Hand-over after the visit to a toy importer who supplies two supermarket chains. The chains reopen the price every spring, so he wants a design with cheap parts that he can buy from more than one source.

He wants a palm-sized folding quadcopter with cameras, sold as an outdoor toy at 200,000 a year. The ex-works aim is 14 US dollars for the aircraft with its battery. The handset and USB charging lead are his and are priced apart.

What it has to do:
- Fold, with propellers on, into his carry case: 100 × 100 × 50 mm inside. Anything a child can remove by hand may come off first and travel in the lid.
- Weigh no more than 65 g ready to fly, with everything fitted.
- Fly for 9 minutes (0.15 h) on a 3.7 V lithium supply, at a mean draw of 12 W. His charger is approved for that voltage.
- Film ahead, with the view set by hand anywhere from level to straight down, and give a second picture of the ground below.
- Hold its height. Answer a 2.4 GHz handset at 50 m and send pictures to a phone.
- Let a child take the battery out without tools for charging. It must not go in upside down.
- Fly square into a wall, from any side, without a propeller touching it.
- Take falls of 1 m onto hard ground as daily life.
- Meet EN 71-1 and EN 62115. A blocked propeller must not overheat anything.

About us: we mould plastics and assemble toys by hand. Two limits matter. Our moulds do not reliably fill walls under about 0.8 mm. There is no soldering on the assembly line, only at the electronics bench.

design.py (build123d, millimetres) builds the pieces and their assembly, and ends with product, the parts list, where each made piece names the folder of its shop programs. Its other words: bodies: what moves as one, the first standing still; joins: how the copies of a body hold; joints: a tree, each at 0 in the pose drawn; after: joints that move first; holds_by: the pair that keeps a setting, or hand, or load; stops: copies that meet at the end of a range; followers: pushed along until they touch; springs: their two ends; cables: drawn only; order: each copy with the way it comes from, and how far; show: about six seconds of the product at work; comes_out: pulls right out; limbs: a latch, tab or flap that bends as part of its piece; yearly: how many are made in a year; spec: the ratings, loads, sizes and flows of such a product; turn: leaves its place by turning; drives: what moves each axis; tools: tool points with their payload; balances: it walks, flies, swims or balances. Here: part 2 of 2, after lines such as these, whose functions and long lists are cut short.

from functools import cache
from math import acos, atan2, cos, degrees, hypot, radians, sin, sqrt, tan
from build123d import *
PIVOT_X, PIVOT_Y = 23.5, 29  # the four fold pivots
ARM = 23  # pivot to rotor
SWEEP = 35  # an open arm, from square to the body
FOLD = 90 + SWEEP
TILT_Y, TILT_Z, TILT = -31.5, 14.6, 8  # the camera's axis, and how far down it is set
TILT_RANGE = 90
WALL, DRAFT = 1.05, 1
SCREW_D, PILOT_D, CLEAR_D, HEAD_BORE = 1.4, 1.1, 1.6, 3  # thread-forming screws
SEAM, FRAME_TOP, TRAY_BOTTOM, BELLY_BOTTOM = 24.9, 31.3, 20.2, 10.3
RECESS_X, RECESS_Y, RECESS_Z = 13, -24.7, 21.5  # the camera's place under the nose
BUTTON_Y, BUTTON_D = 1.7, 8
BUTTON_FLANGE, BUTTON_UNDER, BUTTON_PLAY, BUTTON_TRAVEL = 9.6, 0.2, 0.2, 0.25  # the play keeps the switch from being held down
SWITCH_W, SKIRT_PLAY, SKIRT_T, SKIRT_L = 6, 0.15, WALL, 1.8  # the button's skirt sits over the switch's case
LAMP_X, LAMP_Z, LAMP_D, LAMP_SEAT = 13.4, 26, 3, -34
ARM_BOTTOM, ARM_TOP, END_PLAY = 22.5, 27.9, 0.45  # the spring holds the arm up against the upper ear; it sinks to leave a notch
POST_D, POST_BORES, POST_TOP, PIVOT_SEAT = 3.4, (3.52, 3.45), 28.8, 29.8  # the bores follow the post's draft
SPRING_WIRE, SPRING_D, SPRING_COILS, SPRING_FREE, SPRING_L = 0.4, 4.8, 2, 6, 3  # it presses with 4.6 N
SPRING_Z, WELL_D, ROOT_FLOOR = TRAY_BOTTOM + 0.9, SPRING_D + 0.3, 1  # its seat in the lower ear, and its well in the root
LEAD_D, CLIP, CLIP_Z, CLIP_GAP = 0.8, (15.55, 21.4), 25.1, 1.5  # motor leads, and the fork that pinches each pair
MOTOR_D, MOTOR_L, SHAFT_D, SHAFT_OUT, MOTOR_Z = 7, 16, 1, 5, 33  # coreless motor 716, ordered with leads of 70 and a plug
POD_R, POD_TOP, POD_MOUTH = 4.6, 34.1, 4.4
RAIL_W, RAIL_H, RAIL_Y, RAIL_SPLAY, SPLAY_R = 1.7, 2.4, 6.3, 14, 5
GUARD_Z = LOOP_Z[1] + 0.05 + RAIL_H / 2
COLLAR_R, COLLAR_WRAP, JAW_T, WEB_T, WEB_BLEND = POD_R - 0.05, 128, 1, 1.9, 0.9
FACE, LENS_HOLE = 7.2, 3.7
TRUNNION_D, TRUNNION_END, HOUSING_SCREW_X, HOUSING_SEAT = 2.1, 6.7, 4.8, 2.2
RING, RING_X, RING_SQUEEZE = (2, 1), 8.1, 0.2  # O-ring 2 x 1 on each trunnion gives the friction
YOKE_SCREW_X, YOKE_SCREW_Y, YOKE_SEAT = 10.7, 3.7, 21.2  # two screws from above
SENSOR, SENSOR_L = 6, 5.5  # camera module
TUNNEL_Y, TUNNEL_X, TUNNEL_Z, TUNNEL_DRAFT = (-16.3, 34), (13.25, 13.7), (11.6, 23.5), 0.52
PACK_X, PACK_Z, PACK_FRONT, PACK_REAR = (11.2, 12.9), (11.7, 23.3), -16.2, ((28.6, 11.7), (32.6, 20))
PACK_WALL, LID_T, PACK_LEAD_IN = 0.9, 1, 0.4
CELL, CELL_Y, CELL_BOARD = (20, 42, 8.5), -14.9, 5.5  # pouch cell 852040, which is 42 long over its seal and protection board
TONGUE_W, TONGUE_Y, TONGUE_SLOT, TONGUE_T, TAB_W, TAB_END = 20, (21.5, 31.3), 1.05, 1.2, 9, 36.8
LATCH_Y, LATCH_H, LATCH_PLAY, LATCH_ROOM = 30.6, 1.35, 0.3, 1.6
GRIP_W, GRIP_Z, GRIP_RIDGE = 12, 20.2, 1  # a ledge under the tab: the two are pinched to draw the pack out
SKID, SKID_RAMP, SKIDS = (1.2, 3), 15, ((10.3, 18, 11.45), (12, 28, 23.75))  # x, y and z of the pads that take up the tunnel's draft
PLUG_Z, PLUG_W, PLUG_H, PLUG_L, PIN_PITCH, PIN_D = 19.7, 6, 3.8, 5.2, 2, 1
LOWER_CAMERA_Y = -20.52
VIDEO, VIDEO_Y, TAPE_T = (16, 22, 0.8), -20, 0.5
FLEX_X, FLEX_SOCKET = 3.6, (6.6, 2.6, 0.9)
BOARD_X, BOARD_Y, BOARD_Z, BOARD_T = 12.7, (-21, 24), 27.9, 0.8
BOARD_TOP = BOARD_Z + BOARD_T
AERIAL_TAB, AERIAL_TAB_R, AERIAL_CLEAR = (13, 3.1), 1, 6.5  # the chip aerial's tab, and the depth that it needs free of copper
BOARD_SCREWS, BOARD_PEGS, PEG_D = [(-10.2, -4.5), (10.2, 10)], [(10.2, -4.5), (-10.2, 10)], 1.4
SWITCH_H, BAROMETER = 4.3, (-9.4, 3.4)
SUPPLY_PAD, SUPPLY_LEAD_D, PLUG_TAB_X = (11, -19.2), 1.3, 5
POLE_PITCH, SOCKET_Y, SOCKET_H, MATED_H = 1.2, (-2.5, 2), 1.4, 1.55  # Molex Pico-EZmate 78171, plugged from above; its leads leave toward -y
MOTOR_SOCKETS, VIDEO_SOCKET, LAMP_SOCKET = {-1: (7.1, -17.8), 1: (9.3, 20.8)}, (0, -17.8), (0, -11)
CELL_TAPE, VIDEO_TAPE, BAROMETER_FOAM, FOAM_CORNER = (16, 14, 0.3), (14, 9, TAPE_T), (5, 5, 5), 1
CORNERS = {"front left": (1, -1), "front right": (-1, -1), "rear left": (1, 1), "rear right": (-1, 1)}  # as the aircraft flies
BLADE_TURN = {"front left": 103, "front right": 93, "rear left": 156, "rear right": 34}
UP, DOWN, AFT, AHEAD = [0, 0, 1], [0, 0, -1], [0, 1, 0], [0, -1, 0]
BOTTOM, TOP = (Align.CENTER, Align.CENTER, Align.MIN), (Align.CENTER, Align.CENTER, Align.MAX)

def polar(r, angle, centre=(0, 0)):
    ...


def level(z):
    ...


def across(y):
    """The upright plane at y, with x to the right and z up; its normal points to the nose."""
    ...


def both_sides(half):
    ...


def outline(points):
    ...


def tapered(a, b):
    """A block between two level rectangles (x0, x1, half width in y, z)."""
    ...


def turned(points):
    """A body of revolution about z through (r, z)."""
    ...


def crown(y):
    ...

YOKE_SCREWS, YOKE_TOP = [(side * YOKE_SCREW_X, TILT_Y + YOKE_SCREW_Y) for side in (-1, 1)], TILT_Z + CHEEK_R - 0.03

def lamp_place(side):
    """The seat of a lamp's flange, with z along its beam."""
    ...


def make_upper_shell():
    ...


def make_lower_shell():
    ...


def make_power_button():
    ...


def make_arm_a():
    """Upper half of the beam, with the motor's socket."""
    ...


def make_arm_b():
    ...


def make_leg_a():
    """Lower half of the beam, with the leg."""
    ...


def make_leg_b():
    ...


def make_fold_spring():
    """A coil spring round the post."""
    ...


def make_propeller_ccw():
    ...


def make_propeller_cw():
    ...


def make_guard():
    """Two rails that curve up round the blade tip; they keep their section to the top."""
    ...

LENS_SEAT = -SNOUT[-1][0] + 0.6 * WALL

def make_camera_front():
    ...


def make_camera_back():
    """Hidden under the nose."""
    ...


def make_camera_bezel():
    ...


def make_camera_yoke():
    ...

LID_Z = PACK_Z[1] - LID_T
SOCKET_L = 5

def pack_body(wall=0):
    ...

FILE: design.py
def tray_notches():
    """Open from above: the socket's seat, and room for the latch."""
    socket = Pos(0, PACK_FRONT) * tapered((-PLUG_W / 2 - 0.05, PLUG_W / 2 + 0.05, 1.5, PLUG_Z - PLUG_H / 2), (-PLUG_W / 2 - 0.3, PLUG_W / 2 + 0.3, 1.5, LID_Z + 0.1))
    latch = Pos(0, PACK_REAR[1][0]) * tapered((-TAB_W / 2 - 0.3, TAB_W / 2 + 0.3, 1.5, LID_Z - LATCH_ROOM), (-TAB_W / 2 - 0.4, TAB_W / 2 + 0.4, 1.5, LID_Z + 0.1))
    return [socket, latch]


def skids(x, y, z, face):
    """Two pads that stand from the face to z, ramped at both ends."""
    (width, length), ramp = SKID, abs(z - face) / tan(radians(SKID_RAMP))
    with BuildPart() as pair:
        extrude(Plane.YZ.offset(x) * outline([(y - length / 2 - ramp, face), (y - length / 2, z), (y + length / 2, z), (y + length / 2 + ramp, face)]), width / 2, both=True)
        mirror(about=Plane.YZ)
    return pair.part


def make_battery_tray():
    with BuildPart() as tray:
        add(pack_body())
        under = GRIP_Z - LID_T
        ledge = [(PACK_REAR[1][0] - 1, GRIP_Z), (TAB_END, GRIP_Z), (TAB_END, under - GRIP_RIDGE), (TAB_END - 0.9, under - GRIP_RIDGE), (TAB_END - 1.1, under), (PACK_REAR[1][0] - 1, under)]
        extrude(Plane.YZ * outline(ledge), GRIP_W / 2, both=True)
        add([pack_body(PACK_WALL), *tray_notches()], mode=Mode.SUBTRACT)
        add(skids(*SKIDS[0], PACK_Z[0]))
    return tray.part


def make_battery_lid():
    top, (root, end), rear = PACK_Z[1], TONGUE_Y, PACK_REAR[1][0]
    with BuildPart() as lid:
        with BuildSketch(level(LID_Z)) as plan:  # the latch is a tongue as wide as the cell, so that its slots lie beside the pouch
            x, slot_x = TONGUE_W / 2, TONGUE_W / 2 + TONGUE_SLOT
            add(outline(both_sides([(PACK_X[1], PACK_FRONT), (PACK_X[1], rear), (slot_x, rear), (slot_x, root), (x, root), (x, end), (TAB_W / 2, end), (TAB_W / 2, TAB_END)])))
            fillet([v for v in plan.vertices() if v.Y == root], TONGUE_SLOT / 2 - 0.02)
            chamfer(plan.vertices().group_by(Axis.Y)[0], PACK_LEAD_IN)
        extrude(amount=TONGUE_T)
        swell = [(root - 9, top), (root - 8, LID_Z + TONGUE_T), (LATCH_Y - 2, LID_Z + TONGUE_T), (LATCH_Y - 1, top)]  # thicker about the tongue's root
        side = [(PACK_FRONT, LID_Z), (PACK_FRONT, top - 0.3), (PACK_FRONT + 0.6, top), *swell, (TAB_END, top), (TAB_END, LID_Z)]
        extrude(Plane.YZ * outline(side), 15, both=True, mode=Mode.INTERSECT)
        add(skids(*SKIDS[1], top))
        barb = [(LATCH_Y - 2.6, top - 0.1), (LATCH_Y - 0.4, top + LATCH_H), (LATCH_Y, top + LATCH_H), (LATCH_Y, top - 0.1)]
        thumb = [(TAB_END - 1.2, top - 0.1), (TAB_END - 1, top + GRIP_RIDGE), (TAB_END, top + GRIP_RIDGE), (TAB_END, top - 0.1)]
        for profile in (barb, thumb):
            extrude(Plane.YZ * outline(profile), TAB_W / 2 - 0.2, both=True)
        with Locations((0, LATCH_Y, LID_Z)):  # a screen behind the latch's notch
            Box(TAB_W + 2, TONGUE_T, LATCH_ROOM + 0.2, align=TOP)
        with Locations((0, PACK_FRONT + PACK_WALL + 0.6, LID_Z)), GridLocations(17, 0, 2, 1):  # lips that locate it for welding
            Box(5.6, LID_T, 0.8, align=TOP)
        with Locations((0, root - 5, LID_Z)), GridLocations(2 * (PACK_X[1] - PACK_WALL - 0.2) - LID_T, 0, 2, 1):
            Box(LID_T, 5.6, 0.8, align=TOP)
        with Locations((0, PACK_FRONT + 2.9, LID_Z)):  # holds the socket down
            Box(4, LID_T, LID_Z - PLUG_Z - PLUG_H / 2 - 0.05, align=TOP)
        with Locations((0, PACK_FRONT + SOCKET_L + 0.65, 0)):  # keeps the socket off the cell
            add(tapered((-4.4, 4.4, LID_T / 2, PLUG_Z - PLUG_H / 2), (-4.5, 4.5, LID_T / 2 + 0.05, LID_Z)))
    return lid.part


def foam(width, length, thickness):
    """A self-adhesive pad."""
    with BuildPart() as pad:
        with BuildSketch():
            RectangleRounded(width, length, FOAM_CORNER)
        extrude(amount=thickness)
    return pad.part


def make_cell_tape():
    return foam(*CELL_TAPE)


def make_video_tape():
    return foam(*VIDEO_TAPE)


def make_barometer_foam():
    return foam(*BAROMETER_FOAM)


def make_flight_board():
    """The bare four-layer board."""
    with BuildPart() as board:
        with BuildSketch() as plan:
            with Locations((0, sum(BOARD_Y) / 2)):
                Rectangle(2 * BOARD_X, BOARD_Y[1] - BOARD_Y[0])
            with Locations((0, BOARD_Y[1])):
                Rectangle(*AERIAL_TAB, align=(Align.CENTER, Align.MIN))
            fillet(plan.vertices().group_by(Axis.Y)[1].sort_by(Axis.X)[1:-1], AERIAL_TAB_R)
            with Locations(*BOARD_SCREWS, *BOARD_PEGS):
                Circle(CLEAR_D / 2, mode=Mode.SUBTRACT)
        extrude(amount=BOARD_T)
    return board.part


# ---------------------------------------------------------------- bought parts


def make_screw(length):
    with BuildPart() as screw:
        add(turned([(0, -length), (0.15, -length), (SCREW_D / 2, 1.1 - length), (SCREW_D / 2, 0), (1.35, 0), (1.35, 0.6), (0.95, 1.15), (0, 1.15)]))
        with BuildSketch(level(1.15)):  # cross recess
            Rectangle(1.5, 0.35)
            Rectangle(0.35, 1.5)
        extrude(amount=-0.6, mode=Mode.SUBTRACT)
    return screw.part


def make_friction_ring():
    with BuildPart() as ring:
        Torus(sum(RING) / 2, RING[1] / 2)
    return ring.part


def make_motor_can():
    with BuildPart() as can:
        Cylinder(MOTOR_D / 2, MOTOR_L, align=TOP)
        fillet(can.edges().group_by(Axis.Z)[-1], 0.4)
        Cylinder(1.25, 0.5, align=BOTTOM)  # the front bush
        with Locations((0, 0, -MOTOR_L)):
            Cylinder(MOTOR_D / 2 - 0.5, 0.8, mode=Mode.SUBTRACT)  # the brush cap lies inside the rim
        with Locations((0, 0, 0.5)):
            Hole(SHAFT_D / 2 + 0.03, MOTOR_L - 1.5)
    return can.part


def make_motor_shaft():
    with BuildPart() as shaft:
        with Locations((0, 0, SHAFT_OUT)):
            Cylinder(SHAFT_D / 2, SHAFT_OUT + MOTOR_L - 3, align=TOP)
        chamfer(shaft.edges().group_by(Axis.Z)[-1], 0.1)
    return shaft.part


def make_camera_module():
    """The lens looks along -z; the shoulder of its barrel lies on z = 0."""
    with BuildPart() as module:
        with Locations((0, 0, SENSOR_L)):
            Box(SENSOR, SENSOR, 2.8, align=TOP)
        add(turned([(0, -0.05), (1, -0.05), (1.3, -0.5), (LENS_HOLE / 2 - 0.1, -0.5), (LENS_HOLE / 2 - 0.1, 0), (2.3, 0), (2.3, 3), (0, 3)]))
    return module.part


def make_lamp():
    """A 3 mm LED with its legs cropped; the face of its flange lies on z = 0."""
    with BuildPart() as lamp:
        Cylinder(LAMP_D / 2, 4.3, align=BOTTOM)
        fillet(lamp.edges().sort_by(Axis.Z)[-1], 1.4)
        Cylinder(1.9, 1, align=TOP)
        with Locations((0, 0, -1)), GridLocations(0, 2.54, 1, 2):
            Box(0.5, 0.5, 1.5, align=TOP)
    return lamp.part


def make_video_module():
    width, length, thickness = VIDEO
    with BuildPart() as module:
        with BuildSketch():
            RectangleRounded(width, length, 1)
        extrude(amount=thickness)
        with Locations((0, 4, thickness)):  # shield over the radio and the image processor
            Box(13, 12, 1, align=BOTTOM)
        with Locations((-5.8, -5, thickness)):  # flash memory
            Box(3, 4, 0.6, align=BOTTOM)
        with Locations((0, 0.2 + (FLEX_SOCKET[1] - length) / 2, thickness)), GridLocations(2 * FLEX_X, 0, 2, 1):  # flex sockets, with their mouths ahead and their latches on top
            Box(*FLEX_SOCKET, align=BOTTOM)
    return module.part


def make_cell():
    width, length, thickness = CELL
    with BuildPart() as cell:
        with Locations((0, CELL_BOARD, 0)):
            Box(width, length - CELL_BOARD, thickness, align=(Align.CENTER, Align.MIN, Align.MIN))
        fillet(cell.edges().filter_by(Axis.Y), 2)
        fillet(cell.faces().sort_by(Axis.Y)[-1].edges(), 1)
        with Locations((0, 0, 0.4)):  # protection board under tape
            Box(width - 3, CELL_BOARD, 3, align=(Align.CENTER, Align.MIN, Align.MIN))
    return cell.part


def make_battery_socket():
    """Its mouth lies on y = 0; the tray's wall sits just ahead of its flange."""
    with BuildPart() as socket:
        Box(PLUG_W, SOCKET_L, PLUG_H, align=(Align.CENTER, Align.MIN, Align.CENTER))
        with Locations((0, PACK_WALL + 0.15, 0)):
            Box(PLUG_W + 2.4, 0.8, PLUG_H, align=(Align.CENTER, Align.MIN, Align.CENTER))
        with Locations(across(0)), GridLocations(PIN_PITCH, 0, 2, 1):
            CounterSinkHole(PIN_D / 2 + 0.02, 0.9, 4.2)
    return socket.part


def make_battery_plug():
    """Its face lies on y = 0; the flange drops into the slot behind the bulkhead."""
    with BuildPart() as plug:
        Box(PLUG_W, PLUG_L, PLUG_H, align=(Align.CENTER, Align.MAX, Align.CENTER))
        with Locations((0, -1.15, -PLUG_H / 2)):
            Box(9, 0.95, SEAM - PLUG_Z + PLUG_H / 2, align=(Align.CENTER, Align.MAX, Align.MIN))
        with Locations(across(0)), GridLocations(PIN_PITCH, 0, 2, 1):
            Cylinder(PIN_D / 2, 3.6, align=TOP)
        with Locations((0, 0.6 - PLUG_L, 0)), GridLocations(PLUG_TAB_X + 3.6, 0, 2, 1):  # solder tabs
            Box(PLUG_TAB_X - 2.4, 1.2, 0.5)
    return plug.part


def make_lead_socket(poles):
    width, (y0, y1) = (poles - 1) * POLE_PITCH + 3, SOCKET_Y
    with BuildPart() as socket:
        with Locations((0, (y0 + y1) / 2)):
            Box(width, y1 - y0, SOCKET_H, align=BOTTOM)
        with BuildSketch(level(0.3)):
            add(lead_plug_plan(poles, 0))
            with Locations((0, y0)):
                Rectangle(width - 1.8, 1)
        extrude(amount=SOCKET_H, mode=Mode.SUBTRACT)
    return socket.part


def lead_plug_plan(poles, press):
    """Its cut corners key it."""
    half, (y0, y1) = (poles - 1) * POLE_PITCH / 2 + 1.1 + press, SOCKET_Y
    return outline(both_sides([(half, y0 + 0.4 - press), (half, y1 - 1.1), (half - 0.5, y1 - 0.6 + press)]))


def make_lead_plug(poles):
    with BuildPart() as plug:
        extrude(level(0.3) * lead_plug_plan(poles, 0.015), MATED_H - 0.3)
    return plug.part


def make_switch_body():
    leg = [(2.7, 1), (2.7, 1.3), (3.7, 1.3), (3.7, 0.3), (4.5, 0.3), (4.5, 0), (3.4, 0), (3.4, 1)]
    with BuildPart() as body:
        Box(SWITCH_W, SWITCH_W, 3.5, align=BOTTOM)
        with Locations((0, 0, 3.5)):
            Cylinder(1.85, 2.6, mode=Mode.SUBTRACT)
        with Locations((0, 0, 3.5)), GridLocations(4.56, 4.56, 2, 2):  # the pegs that rivet its cover on
            Cylinder(0.42, 0.2, align=BOTTOM)
        for y in (-2.25, 2.25):
            extrude(across(y) * outline(leg), 0.35, both=True)
        mirror(about=Plane.YZ)
    return body.part


def make_switch_plunger():
    with BuildPart() as plunger:
        with Locations((0, 0, SWITCH_H)):
            Cylinder(1.75, 1.6, align=TOP)
        chamfer(plunger.faces().sort_by(Axis.Z)[-1].edges(), 0.15)
    return plunger.part


# ---------------------------------------------------------------- places


def heading(corner):
    sx, sy = CORNERS[corner]
    return sy * (SWEEP if sx > 0 else 180 - SWEEP)


def hand(corner):
    """1 for the arms that fold anticlockwise and whose rotors turn clockwise."""
    sx, sy = CORNERS[corner]
    return -sx * sy


ROOT = {c: Location((sx * PIVOT_X, sy * PIVOT_Y), heading(c)) for c, (sx, sy) in CORNERS.items()}
POD = {c: ROOT[c] * Pos(ARM, 0) for c in CORNERS}
ROTOR = {c: Location(tuple(POD[c].position), BLADE_TURN[c]) for c in CORNERS}
HAND_A, HAND_B = [c for c in CORNERS if hand(c) > 0], [c for c in CORNERS if hand(c) < 0]
YOKE = Pos(0, TILT_Y, TILT_Z)
HEAD = YOKE * Rot(TILT, 0, 0)
MOTOR_PORT = {c: Location((sx * MOTOR_SOCKETS[sy][0], MOTOR_SOCKETS[sy][1], BOARD_TOP), 90 + 90 * sy) for c, (sx, sy) in CORNERS.items()}
VIDEO_PORT, LAMP_PORT = Pos(*VIDEO_SOCKET, BOARD_TOP), Pos(*LAMP_SOCKET, BOARD_TOP)
REARWARD = Rot(-90, 0, 0)
SWITCH = Pos(0, BUTTON_Y, BOARD_TOP)
CELL_Z = PACK_Z[0] + PACK_WALL + CELL_TAPE[2]
VIDEO_Z = SEAM + TAPE_T
FOAM_Z = crown(BAROMETER[1]) - WALL - BAROMETER_FOAM[2]  # it hangs from the roof, and the sensor presses 0.5 into it

if __name__ == "__main__":
    arm_a, arm_b, leg_a, leg_b = make_arm_a(), make_arm_b(), make_leg_a(), make_leg_b()
    propeller_cw, propeller_ccw, guard, spring = make_propeller_cw(), make_propeller_ccw(), make_guard(), make_fold_spring()
    can, can_ccw, shaft, shaft_ccw = make_motor_can(), make_motor_can(), make_motor_shaft(), make_motor_shaft()
    camera, lamp = make_camera_module(), make_lamp()
    long_screw, housing_screw, yoke_screw, screw, ring = make_screw(5), make_screw(5), make_screw(5), make_screw(4), make_friction_ring()
    motor_socket, motor_plug = make_lead_socket(2), make_lead_plug(2)
    assembly = Compound(children=[
        Pos() * make_lower_shell(),  # Lower shell-1
        Pos() * make_upper_shell(),  # Upper shell-1
        SWITCH * Pos(0, 0, SWITCH_H) * make_power_button(),  # Power button-1
        *[ROOT[c] * arm_a for c in HAND_A],  # Arm A
        *[ROOT[c] * arm_b for c in HAND_B],  # Arm B
        *[ROOT[c] * leg_a for c in HAND_A],  # Leg A
        *[ROOT[c] * leg_b for c in HAND_B],  # Leg B
        *[ROOT[c] * Pos(0, 0, SPRING_Z) * spring for c in CORNERS],  # Fold spring
        *[ROOT[c] * Pos(0, 0, PIVOT_SEAT) * long_screw for c in CORNERS],  # Pivot screw
        *[POD[c] * Pos(0, 0, MOTOR_Z) * can for c in HAND_A],  # Motor can CW
        *[POD[c] * Pos(0, 0, MOTOR_Z) * can_ccw for c in HAND_B],  # Motor can CCW
        *[POD[c] * Pos(0, 0, MOTOR_Z) * shaft for c in HAND_A],  # Motor shaft CW
        *[POD[c] * Pos(0, 0, MOTOR_Z) * shaft_ccw for c in HAND_B],  # Motor shaft CCW
        *[ROTOR[c] * propeller_cw for c in HAND_A],  # Propeller CW
        *[ROTOR[c] * propeller_ccw for c in HAND_B],  # Propeller CCW
        *[POD[c] * guard for c in CORNERS],  # Guard
        YOKE * make_camera_yoke(),  # Camera yoke-1
        HEAD * make_camera_front(),  # Camera front-1
        HEAD * make_camera_back(),  # Camera back-1
        HEAD * make_camera_bezel(),  # Camera bezel-1
        HEAD * Pos(0, LENS_SEAT, 0) * REARWARD * camera,  # Front camera-1
        Pos(0, LOWER_CAMERA_Y, BELLY_BOTTOM + WALL) * camera,  # Lower camera-1
        *[HEAD * Pos(side * HOUSING_SCREW_X, HOUSING_SEAT, 0) * REARWARD * housing_screw for side in (-1, 1)],  # Housing screw
        *[HEAD * Pos(side * RING_X, 0, 0) * Rot(0, 90, 0) * ring for side in (-1, 1)],  # Friction ring
        *[Pos(x, y, YOKE_SEAT) * yoke_screw for x, y in YOKE_SCREWS],  # Yoke screw
        *[Pos(x, y, BOARD_TOP) * screw for x, y in BOARD_SCREWS],  # Screw
        *[lamp_place(side) * lamp for side in (-1, 1)],  # Nose lamp
        Pos(0, 0, BOARD_Z) * make_flight_board(),  # Flight board-1
        SWITCH * make_switch_body(),  # Switch body-1
        SWITCH * make_switch_plunger(),  # Switch plunger-1
        *[MOTOR_PORT[c] * motor_socket for c in CORNERS],  # Motor socket
        *[MOTOR_PORT[c] * motor_plug for c in CORNERS],  # Motor plug
        VIDEO_PORT * make_lead_socket(5),  # Video socket-1
        VIDEO_PORT * make_lead_plug(5),  # Video plug-1
        LAMP_PORT * make_lead_socket(4),  # Lamp socket-1
        LAMP_PORT * make_lead_plug(4),  # Lamp plug-1
        Pos(*BAROMETER, FOAM_Z) * make_barometer_foam(),  # Barometer foam-1
        Pos(0, VIDEO_Y + (VIDEO[1] - VIDEO_TAPE[1]) / 2 - 0.5, SEAM) * make_video_tape(),  # Video tape-1
        Pos(0, VIDEO_Y, VIDEO_Z) * make_video_module(),  # Video module-1
        Pos(0, TUNNEL_Y[0], PLUG_Z) * make_battery_plug(),  # Battery plug-1
        Pos() * make_battery_tray(),  # Battery tray-1
        Pos() * make_battery_lid(),  # Battery lid-1
        Pos(0, CELL_Y + (CELL[1] + CELL_BOARD) / 2, PACK_Z[0] + PACK_WALL) * make_cell_tape(),  # Cell tape-1
        Pos(0, CELL_Y, CELL_Z) * make_cell(),  # Cell-1
        Pos(0, PACK_FRONT, PLUG_Z) * make_battery_socket(),  # Battery socket-1
    ])

# ---------------------------------------------------------------- product

BLACK = "#262626 plastic"
MOTORS = {"CW": "coreless motor 7 x 16, shaft 1, 3.7 V, 46000 rpm, clockwise, red and blue leads", "CCW": "coreless motor 7 x 16, shaft 1, 3.7 V, 46000 rpm, anticlockwise, white and black leads"}
SWITCH_UNIT = "tactile switch 6 x 6 x 4.3, surface mount, 1.6 N"
LOOK = [0, -cos(radians(TILT)), -sin(radians(TILT))]
BEHIND = [-v for v in LOOK]


def point(place, *xyz):
    return [round(v, 3) for v in (place * Pos(*xyz)).position]


def way(place, *xyz):
    return [round(a - b, 3) for a, b in zip((place * Pos(*xyz)).position, place.position)]


def of(piece, corner):
    """The copy of a piece at a corner."""
    if piece in ("Arm", "Leg", "Propeller", "Motor can", "Motor shaft"):
        kinds = ("A", "B") if piece in ("Arm", "Leg") else ("CW", "CCW")
        return f"{piece} {kinds[hand(corner) < 0]}-{(HAND_A if hand(corner) > 0 else HAND_B).index(corner) + 1}"
    return f"{piece}-{list(CORNERS).index(corner) + 1}"


def moulded(name, material="ABS", finish=BLACK, **more):
    return {name: {"folder": name.lower().replace(" ", "_"), "material": material, "finish": finish, **more}}


def connector(name, poles):
    kind = f"wire-to-board connector, {poles} poles, 1.2 pitch, keyed, 3 A"
    return {f"{name} socket": {"bought": f"socket of {kind}, surface mount", "material": "nylon and plated brass", "finish": "black plastic", "grams": 0.01 * poles + 0.01},
            f"{name} plug": {"bought": f"plug of {kind}, crimped", "material": "nylon and plated brass", "finish": "white plastic", "grams": 0.01 * poles}}


def motor_lead(corner, k):
    """From the brush cap down, up the leg's channel, along the beam, past the post, through the fork and in a loop onto the board. Lead 0 takes the inner pole."""
    (sx, sy), h, s = CORNERS[corner], hand(corner), 1 - 2 * k
    z, y, x = SEAM + 0.65 + 0.85 * k, 0.42 * s, ARM - 3.97
    in_arm = [((ARM + 1, 0.7 * s, MOTOR_Z - MOTOR_L + 0.4), DOWN), ((ARM + 1, 0.7 * s, 16.3), DOWN), ((ARM - 1.5, 0.55 * s, 13.8), (-1, -0.1 * s, 0)),
              ((x, y, 16.3), UP), ((x, y, SEAM - 1.6), UP), ((x - 2.5, y + 0.1, SEAM + 0.9), (-1, 0.15, 0.1 * k)),
              ((12, 1.3, z), (-1, 0, 0)), ((5, 1.3, z), (-1, 0, 0)), ((1, 2.6, z), (-0.75 - 0.1 * k, 0.66, 0.1 * (k - 1)))]
    port_x, port_y = MOTOR_SOCKETS[sy]
    pole, mouth, bend = port_x - s * POLE_PITCH / 2, abs(port_y) - SOCKET_Y[0] - 0.4, 12.1 - 0.45 * s
    loop_y, low = 24.5, CLIP_Z + LEAD_D / 2 + 0.02
    in_body = [((CLIP[0] - 0.4, CLIP[1] - s * CLIP_GAP / 4, low), (-1, 0, 0)), ((bend, loop_y, low), AFT),
               (((bend + pole) / 2, loop_y + hypot(bend - pole, POLE_Z - low) / 2 + 0.15 * s, (low + POLE_Z) / 2), (pole - bend, 0, POLE_Z - low)), ((pole, loop_y, POLE_Z), AHEAD), ((pole, mouth, POLE_Z), AHEAD)]
    through = [[f"{corner} arm", point(ROOT[corner], p[0], h * p[1], p[2]), way(ROOT[corner], d[0], h * d[1], d[2])] for p, d in in_arm]
    through += [["frame", [sx * p[0], sy * p[1], p[2]], [sx * d[0], sy * d[1], d[2]]] for p, d in in_body]
    return {"d": LEAD_D, "finish": (("red", "blue") if h > 0 else ("black", "white"))[k] + " plastic", "through": through}


def lead(d, colour, body, *points):
    return {"d": d, "finish": f"{colour} plastic", "through": [[body, list(p), list(w)] for p, w in points]}


def lamp_lead(side, k):
    """From a leg of the lamp over the video module's plug to its own."""
    place, x = lamp_place(side), side * (k + 0.5) * POLE_PITCH
    return lead(0.5, ("black", "red")[k], "frame", ((side * (LAMP_X + 2.54 * (k - 0.5)), LAMP_SEAT + 2.5, LAMP_Z), way(place, 0, 0, -1)), ((side * (LAMP_X - 3.5 + 1.9 * k), -29.4 + 0.4 * k, 29.3 + 0.8 * k), (-side, 0, 0.6)),
                ((side * (3.4 + 0.8 * k), -24.5, 31), (-0.2 * side, 1, 0)), ((x, VIDEO_SOCKET[1] + 1, POLE_Z + 1.2), AFT), ((x, LAMP_SOCKET[1] + SOCKET_Y[0] + 0.4, POLE_Z), AFT))


def video_lead(k):
    """Its loop lets the plug swing clear while the board goes in; the middle pole is empty."""
    x, z = (-2, -1, 1, 2)[k] * POLE_PITCH, VIDEO_Z + VIDEO[2] + 0.2
    return lead(0.5, ("red", "black", "yellow", "white")[k], "frame", ((x, -23, z), AHEAD), ((x, -25.6, z + 0.05), AHEAD), ((x, -27.3, (z + POLE_Z) / 2 + 0.15), UP), ((x, -25.6, POLE_Z + 0.25), AFT),
                ((x, VIDEO_SOCKET[1] + SOCKET_Y[0] + 0.4, POLE_Z), AFT))


def supply_lead(side):
    """It is soldered to the board at the bench, and hangs in a loop beside the plug."""
    (x, y), tab_y = SUPPLY_PAD, TUNNEL_Y[0] - PLUG_L + 0.6
    return lead(SUPPLY_LEAD_D, "red" if side > 0 else "black", "frame", ((side * PLUG_TAB_X, tab_y, PLUG_Z - 0.2), DOWN), ((side * PLUG_TAB_X, tab_y - 0.3, 16.4), DOWN), ((side * 8.9, -20, 12.3), (side, 0.3, 0)),
                ((side * 12.8, -18.8, 16.4), UP), ((side * x, y, 26), UP), ((side * x, y, BOARD_Z + 0.3), UP))


def flex_loop(side):
    """A camera's flex runs round the video module's front edge into its socket on top."""
    x, edge, top = side * FLEX_X, VIDEO_Y - VIDEO[1] / 2, VIDEO_Z + VIDEO[2] + FLEX_SOCKET[2] / 2
    return [["frame", [x, edge - 3, VIDEO_Z - 1.6], AHEAD], ["frame", [x, edge - 5, VIDEO_Z + 0.3], UP], ["frame", [x, edge - 3.2, top + 0.6], AFT], ["frame", [x, edge + 0.2, top], AFT]]


def jaw(corner, side):
    """One jaw of a guard's collar, which bends where it leaves the rail."""
    x, y = polar(COLLAR_R + JAW_T / 2, JAW_ROOT)
    return {"name": jaws(corner)[side < 0], "of": of("Guard", corner), "box": [[-POD_R, min(side * 3, side * 6), GUARD_Z - RAIL_H], [x, max(side * 3, side * 6), GUARD_Z + RAIL_H]],
            "at": point(POD[corner], x, side * y, GUARD_Z), "axis": [0, 0, -side], "range": [0, JAW_TURN]}


def jaws(corner):
    return [f"{corner} guard jaw {n}" for n in (1, 2)]


POLE_Z = BOARD_TOP + 0.85
SCREW_UNIT = {"material": "steel", "finish": "nickel"}
PACK = ["Battery tray-1", "Battery lid-1", "Cell tape-1", "Cell-1", "Battery socket-1"]
HOUSING_SCREWS = ["Housing screw-1", "Housing screw-2"]
SPIN = {f"{c} rotor": 2880 for c in CORNERS}
STOWED = {c: 2880 + hand(c) * (BLADE_TURN[c] - 45 * CORNERS[c][0]) % 180 for c in CORNERS}  # blades set aslant, so that they nest
GUARD_OFF, JAW_ROOT, JAW_TURN, LATCH_TURN = 65, 54, 10, 8
BOARD_SOCKETS = [*[of("Motor socket", c) for c in CORNERS], "Video socket-1", "Lamp socket-1"]
BOARD_PLUGS = [name.replace("socket", "plug") for name in BOARD_SOCKETS]

product = {
    "name": "G2 Mini folding camera quadcopter, toy drone",
    "yearly": 200000,
    "pieces": {
        **moulded("Lower shell"), **moulded("Upper shell"), **moulded("Power button"),
        **moulded("Arm A"), **moulded("Arm B"), **moulded("Leg A"), **moulded("Leg B"),
        "Fold spring": {"folder": "fold_spring", "material": "spring steel", "finish": "steel"},
        **moulded("Propeller CW", "PP"), **moulded("Propeller CCW", "PP"),
        **moulded("Guard", "PP"),
        **moulded("Camera yoke"), **moulded("Camera front"), **moulded("Camera back"), **moulded("Camera bezel", finish="silver paint"),
        **moulded("Battery tray"), **moulded("Battery lid"),
        "Flight board": {"folder": "flight_board", "material": "FR4", "finish": "green"},
        "Barometer foam": {"folder": "barometer_foam", "material": "foam", "finish": "dark grey foam"},
        "Video tape": {"folder": "video_tape", "material": "foam", "finish": "white foam"},
        "Cell tape": {"folder": "cell_tape", "material": "foam", "finish": "white foam"},
        **{f"Motor can {turn}": {"bought": motor, "material": "steel, nickel plated", "finish": "nickel", "grams": 2.5} for turn, motor in MOTORS.items()},
        **{f"Motor shaft {turn}": {"bought": motor, "material": "stainless steel", "finish": "steel", "grams": 0.15} for turn, motor in MOTORS.items()},
        **connector("Motor", 2), **connector("Lamp", 4), **connector("Video", 5),
        "Yoke screw": {"bought": "TAPPING 1.4x5", **SCREW_UNIT},
        "Pivot screw": {"bought": "TAPPING 1.4x5", **SCREW_UNIT},
        "Housing screw": {"bought": "TAPPING 1.4x5", **SCREW_UNIT},
        "Friction ring": {"bought": "ORING 2x1", "material": "silicone rubber", "finish": "black rubber"},
        "Screw": {"bought": "TAPPING 1.4x4", **SCREW_UNIT},
        "Front camera": {"bought": "camera module 6 x 6 on flex, 720p, 2.8 V", "material": "plastic and glass", "finish": "#5a2028 plastic", "grams": 0.25},
        "Lower camera": {"bought": "camera module 6 x 6 on flex, 480p, 2.8 V", "material": "plastic and glass", "finish": "black plastic", "grams": 0.25},

        "Video module": {"bought": "Wi-Fi video module for two cameras, with trace aerial, 3.7 V 1 W", "material": "circuit board", "finish": "green", "grams": 1.3},
        "Nose lamp": {"bought": "white LED, 3 mm, 3 V 20 mA", "material": "epoxy", "finish": "clear", "grams": 0.06},
        "Switch body": {"bought": SWITCH_UNIT, "material": "pa6", "finish": "black plastic", "grams": 0.25},
        "Switch plunger": {"bought": SWITCH_UNIT, "material": "pom", "finish": "grey plastic", "grams": 0.025},
        "Cell": {"bought": "lithium polymer pouch cell 852040, 3.7 V, 600 mAh, 20 C, with protection board and thermistor", "material": "foil pouch, lithium polymer", "finish": "silver foil", "grams": 14},
        "Battery socket": {"bought": "battery connector socket, 2 poles, 2.0 pitch, 1.0 pins, 9 A", "material": "nylon and plated brass", "finish": "white plastic", "grams": 0.2},
        "Battery plug": {"bought": "battery connector plug, 2 poles, 2.0 pitch, 1.0 pins, 9 A", "material": "nylon and plated brass", "finish": "white plastic", "grams": 0.2},
    },
    "bodies": {
        "frame": ["Lower shell-1"],
        **{f"{c} arm": [of("Arm", c), of("Leg", c), of("Motor can", c)] for c in CORNERS},
        **{f"{c} propeller": [of("Motor shaft", c), of("Propeller", c)] for c in CORNERS},
        **{f"{c} guard": [of("Guard", c)] for c in CORNERS},
        "camera": ["Camera front-1", "Camera back-1", "Camera bezel-1", "Front camera-1", *HOUSING_SCREWS, "Friction ring-1", "Friction ring-2"],
        "button": ["Power button-1"],
        "plunger": ["Switch plunger-1"],
        "battery": PACK,
    },
    "joins": [
        *[[of(a, c), of(b, c), how] for c in CORNERS for a, b, how in (("Motor can", "Arm", "press"), ("Leg", "Arm", "snap"), ("Propeller", "Motor shaft", "press"))],
        *[[name, "Flight board-1", "solder"] for name in BOARD_SOCKETS], *[[a, b, "press"] for a, b in zip(BOARD_PLUGS, BOARD_SOCKETS)],
        ["Camera bezel-1", "Camera front-1", "glue"], ["Lower camera-1", "Lower shell-1", "glue"],
        ["Nose lamp-1", "Lower shell-1", "glue"], ["Nose lamp-2", "Lower shell-1", "glue"],
        ["Switch body-1", "Flight board-1", "solder"], ["Barometer foam-1", "Upper shell-1", "glue"],
        ["Video tape-1", "Lower shell-1", "glue"], ["Video module-1", "Video tape-1", "glue"],
        ["Cell tape-1", "Battery tray-1", "glue"], ["Cell-1", "Cell tape-1", "glue"],
        ["Battery lid-1", "Battery tray-1", "weld"],  # ultrasonic; drawn as welded, without the ridge that melts
    ],
    "joints": [
        # An arm sinks against its spring to leave the ridges, and rises onto them again at the other end; the guards are taken off first.
        *[{"name": f"{c} fold", "type": "turn-slide", "on": "frame", "moves": f"{c} arm", "at": point(ROOT[c], 0, 0, SEAM), "axis": [0, 0, hand(c)],
           "range": {"slide": sorted([0, -hand(c) * END_PLAY]), "turn": [0, FOLD]}, "after": {f"{other} guard clip": GUARD_OFF for other in CORNERS}, "holds_by": [of("Arm", c), "Upper shell-1"]} for c in CORNERS],
        *[{"name": f"{c} rotor", "type": "hinge", "on": f"{c} arm", "moves": f"{c} propeller", "at": point(POD[c], 0, 0, MOTOR_Z), "axis": [0, 0, -hand(c)]} for c in CORNERS],
        # A guard is pulled straight off its pod with about 12 N, which spreads its jaws.
        *[{"name": f"{c} guard clip", "type": "slide", "on": f"{c} arm", "moves": f"{c} guard", "at": point(POD[c], 0, 0, GUARD_Z), "axis": way(POD[c], 1, 0, 0), "range": [0, GUARD_OFF],
           "comes_out": True, "after": {name: JAW_TURN for name in jaws(c)}, "holds_by": [of("Guard", c), of("Arm", c)]} for c in CORNERS],
        {"name": "camera tilt", "type": "hinge", "on": "frame", "moves": "camera", "at": [0, TILT_Y, TILT_Z], "axis": [1, 0, 0], "range": [-TILT, TILT_RANGE - TILT], "holds_by": ["Friction ring-1", "Camera yoke-1"]},
        {"name": "switch", "type": "slide", "on": "frame", "moves": "plunger", "at": point(SWITCH, 0, 0, SWITCH_H), "axis": DOWN, "range": [0, BUTTON_TRAVEL], "holds_by": ["Switch plunger-1", "Switch body-1"]},
        {"name": "power button", "type": "slide", "on": "frame", "moves": "button", "at": point(SWITCH, 0, 0, SWITCH_H), "axis": DOWN, "range": [-BUTTON_PLAY, BUTTON_TRAVEL],
         "holds_by": "hand"},  # it lies on the switch's plunger, whose dome lifts it again
        {"name": "battery slide", "type": "slide", "on": "frame", "moves": "battery", "at": [0, 0, PLUG_Z], "axis": AFT, "range": [0, 52], "comes_out": True, "after": {"battery latch": LATCH_TURN},
         "holds_by": ["Battery lid-1", "Lower shell-1"]},
    ],
    "limbs": [{"name": "battery latch", "of": "Battery lid-1", "box": [[-TONGUE_W / 2 - 0.2, TONGUE_Y[0] + 1, LID_Z - LATCH_ROOM - 0.4], [TONGUE_W / 2 + 0.2, TAB_END + 0.5, PACK_Z[1] + 2]],
               "at": [0, TONGUE_Y[0] + 1, LID_Z + LID_T / 2], "axis": [-1, 0, 0], "range": [0, LATCH_TURN]},
              *[jaw(c, side) for c in CORNERS for side in (1, -1)]],
    "followers": [{"joint": "switch", "between": ["Switch plunger-1", "Power button-1"], "toward": -1},
                  *[{"joint": f"{c} fold.slide", "between": [of("Arm", c), "Upper shell-1"], "toward": hand(c)} for c in CORNERS]],
    "springs": [{"copy": of("Fold spring", c), "from": ["frame", point(ROOT[c], 0, 0, SPRING_Z)], "to": [f"{c} arm", point(ROOT[c], 0, 0, SPRING_Z + SPRING_L)]} for c in CORNERS],
    "stops": [
        *[{"joint": f"{c} fold.turn", "at": at, "between": [of("Leg", c), "Lower shell-1"]} for c in CORNERS for at in (0, FOLD)],
        {"joint": "camera tilt", "at": -TILT, "between": ["Camera back-1", "Camera yoke-1"]},
        {"joint": "camera tilt", "at": TILT_RANGE - TILT, "between": ["Camera front-1", "Camera yoke-1"]},
        {"joint": "battery slide", "at": 0, "between": ["Battery tray-1", "Lower shell-1"]},
    ],
    # A hover takes 0.75 mN m at 17,500 rpm; full throttle gives 1.3 mN m, 23,000 rpm and 25 g of thrust. The peak, at the board's limit of 2.0 A, is for speeding up.
    "drives": [{"joint": f"{c} rotor", "by": [of("Motor can", c), of("Motor shaft", c)], "rated": 0.0008, "peak": 0.00145, "speed": 25000 * 6, "brake": False} for c in CORNERS],
    "tools": [{"on": "Front camera-1", "at": point(HEAD, 0, LENS_SEAT, 0), "payload_kg": 0}],
    "balances": True,
    # VBAT: the cell, 3.7 V, 3.2 A in a hover and 8.4 A at the drives' peak (it gives 12), through its protection board, socket and plug, on two 1.3 leads to J1 and J2.
    # +3V0: regulator U5, 60 mA, for controller U1, inertial sensor U2, barometer U3 and radio U4. The button, which carries under 1 mA, wakes it and U1 holds it on.
    # VSW: VBAT through Q5, which Q6 turns on, 0.27 A, for the video module (J7, with a serial line).
    # Nose lamps: 10 mA each from VBAT through 68 ohms and J8, switched by Q7.
    # Motors: 1.8 A each at full throttle and 2.0 A at the peak, from VBAT, switched by Q1 to Q4, on 0.8 leads from J3 to J6; pole 1 is plus, and each motor is bought in its hand.
    # Each switch has a 22 milliohm shunt that U1 reads: it holds a motor to 2.0 A, and cuts all four when one is blocked (3.5 A) for half a second, or at the handset's stop command.
    # Cameras: each on its own flex to the video module; a flex is 4.5 wide, and is drawn by its thickness alone
    # There are no brakes, encoders or fans.
    "cables": [
        *[motor_lead(c, k) for c in CORNERS for k in (0, 1)],
        *[supply_lead(side) for side in (-1, 1)],
        *[lead(SUPPLY_LEAD_D, colour, "battery", ((side * 7.5, CELL_Y + 2.7, CELL_Z + 3.2), UP), ((side * PLUG_W / 2, CELL_Y + 2.7, PLUG_Z + 0.8), (-side, 0, 0))) for side, colour in ((1, "red"), (-1, "black"))],
        *[lamp_lead(side, k) for side in (-1, 1) for k in (0, 1)],
        *[video_lead(k) for k in range(4)],
        {"d": 0.15, "finish": "orange plastic", "through": [
            ["frame", [0, LOWER_CAMERA_Y - 2.4, BELLY_BOTTOM + WALL + SENSOR_L], UP], ["frame", [0, LOWER_CAMERA_Y - 2.4, RECESS_Z + WALL], UP], ["frame", [-0.5, RECESS_Y - 0.3, VIDEO_Z - 0.9], [-0.3, -1, 0]], *flex_loop(-1)]},
        {"d": 0.15, "finish": "orange plastic", "through": [
            ["camera", point(HEAD, 0, LENS_SEAT + SENSOR_L, 2.3), BEHIND], ["camera", point(HEAD, 0, 5.1, 2.6), BEHIND],
            ["frame", [0, TILT_Y + 2.5, RECESS_Z + 0.5], [0, -0.6, 0.8]], *flex_loop(1)]},  # the loop is also its slack for the tilt
    ],
    "order": [
        {"put": ["Lower shell-1"]},
        {"group": "camera", "steps": [
            {"put": ["Camera yoke-1"]},
            *[{"put": [f"Friction ring-{n}"], "from": [-side, 0, 0], "travel": 4} for n, side in ((1, -1), (2, 1))],
            {"put": ["Camera back-1"], "turn": {"at": [0, TILT_Y, TILT_Z], "axis": [1, 0, 0], "angle": TILT_RANGE - TILT}, "from": UP, "travel": 15},
            {"group": "camera front", "steps": [{"put": ["Camera front-1"]}, {"put": ["Front camera-1"], "from": BEHIND, "travel": 10}, {"put": ["Camera bezel-1"], "from": LOOK, "travel": 5}]},
            {"put": ["@camera front"], "from": LOOK, "travel": 12},
            {"put": HOUSING_SCREWS, "from": BEHIND, "travel": 12}]},
        {"put": ["@camera"], "from": AHEAD, "travel": 25},
        {"put": ["Yoke screw-1", "Yoke screw-2"], "from": UP, "travel": 15},
        *[{"put": [f"Nose lamp-{n}"], "path": [[0, 5, 0], [0, 0, 12]]} for n in (1, 2)],
        {"put": ["Lower camera-1"], "from": UP, "travel": 25},
        {"put": ["Battery plug-1"], "from": UP, "travel": 15},
        {"put": ["Video tape-1"], "from": UP, "travel": 10},
        {"put": ["Video module-1"], "from": UP, "travel": 10},
        {"put": [of("Fold spring", c) for c in CORNERS], "from": UP, "travel": 12},
        *[step for c in CORNERS for step in (
            {"group": f"{c} arm", "steps": [{"put": [of("Arm", c)]}, {"put": [of("Motor can", c), of("Motor shaft", c)], "from": DOWN, "travel": 20}, {"put": [of("Leg", c)], "from": DOWN, "travel": 12}]},
            {"put": [f"@{c} arm"], "from": UP, "travel": 35})],
        {"group": "board", "steps": [{"put": ["Flight board-1"]}, {"put": ["Switch body-1", "Switch plunger-1"], "from": UP, "travel": 8}, {"put": BOARD_SOCKETS, "from": UP, "travel": 5}]},
        {"put": ["@board"], "from": UP, "travel": 12},
        {"put": ["Screw-1", "Screw-2"], "from": UP, "travel": 10},
        {"put": BOARD_PLUGS, "from": UP, "travel": 5},
        {"put": ["Power button-1"], "from": UP, "travel": 8},
        {"group": "cover", "steps": [{"put": ["Upper shell-1"]}, {"put": ["Barometer foam-1"], "from": DOWN, "travel": 12}]},
        {"put": ["@cover"], "from": UP, "travel": 20},
        {"put": [of("Pivot screw", c) for c in CORNERS], "from": UP, "travel": 12},
        {"put": [of("Propeller", c) for c in CORNERS], "from": UP, "travel": 10},
        *[{"put": [of("Guard", c)], "from": way(POD[c], 1, 0, 0), "travel": 12} for c in CORNERS],
        {"group": "battery", "steps": [{"put": [PACK[0]]}, *[{"put": [copy], "from": UP, "travel": 15} for copy in (*PACK[2:], PACK[1])]]},
        {"put": ["@battery"], "from": AFT, "travel": 55},
    ],
    "show": [
        {"move": {"power button": BUTTON_TRAVEL}, "seconds": 0.2}, {"move": {"power button": 0}, "seconds": 0.2}, {"light": True, "seconds": 0.3},
        {"move": {**{j: turn / 2 for j, turn in SPIN.items()}, "camera tilt": 70}, "seconds": 1.5, "steady": True},
        {"move": {**SPIN, "camera tilt": 0}, "seconds": 1.5, "steady": True},
        {"move": {name: JAW_TURN for c in CORNERS for name in jaws(c)}, "seconds": 0.1},
        {"move": {joint: to for c in CORNERS for joint, to in ((f"{c} rotor", STOWED[c]), (f"{c} guard clip", GUARD_OFF))}, "seconds": 0.8},
        *[{"move": {joint: to for c in CORNERS if c.startswith(end) for joint, to in ((f"{c} fold.turn", FOLD), (f"{c} rotor", STOWED[c] + FOLD))}, "seconds": 0.9} for end in ("rear", "front")],
    ],
    "spec": {"size": [160, 150, None], "grams": 51, "volts": 3.7, "watts": 12, "run_hours": 0.15, "use": "toy, outdoor"},
}
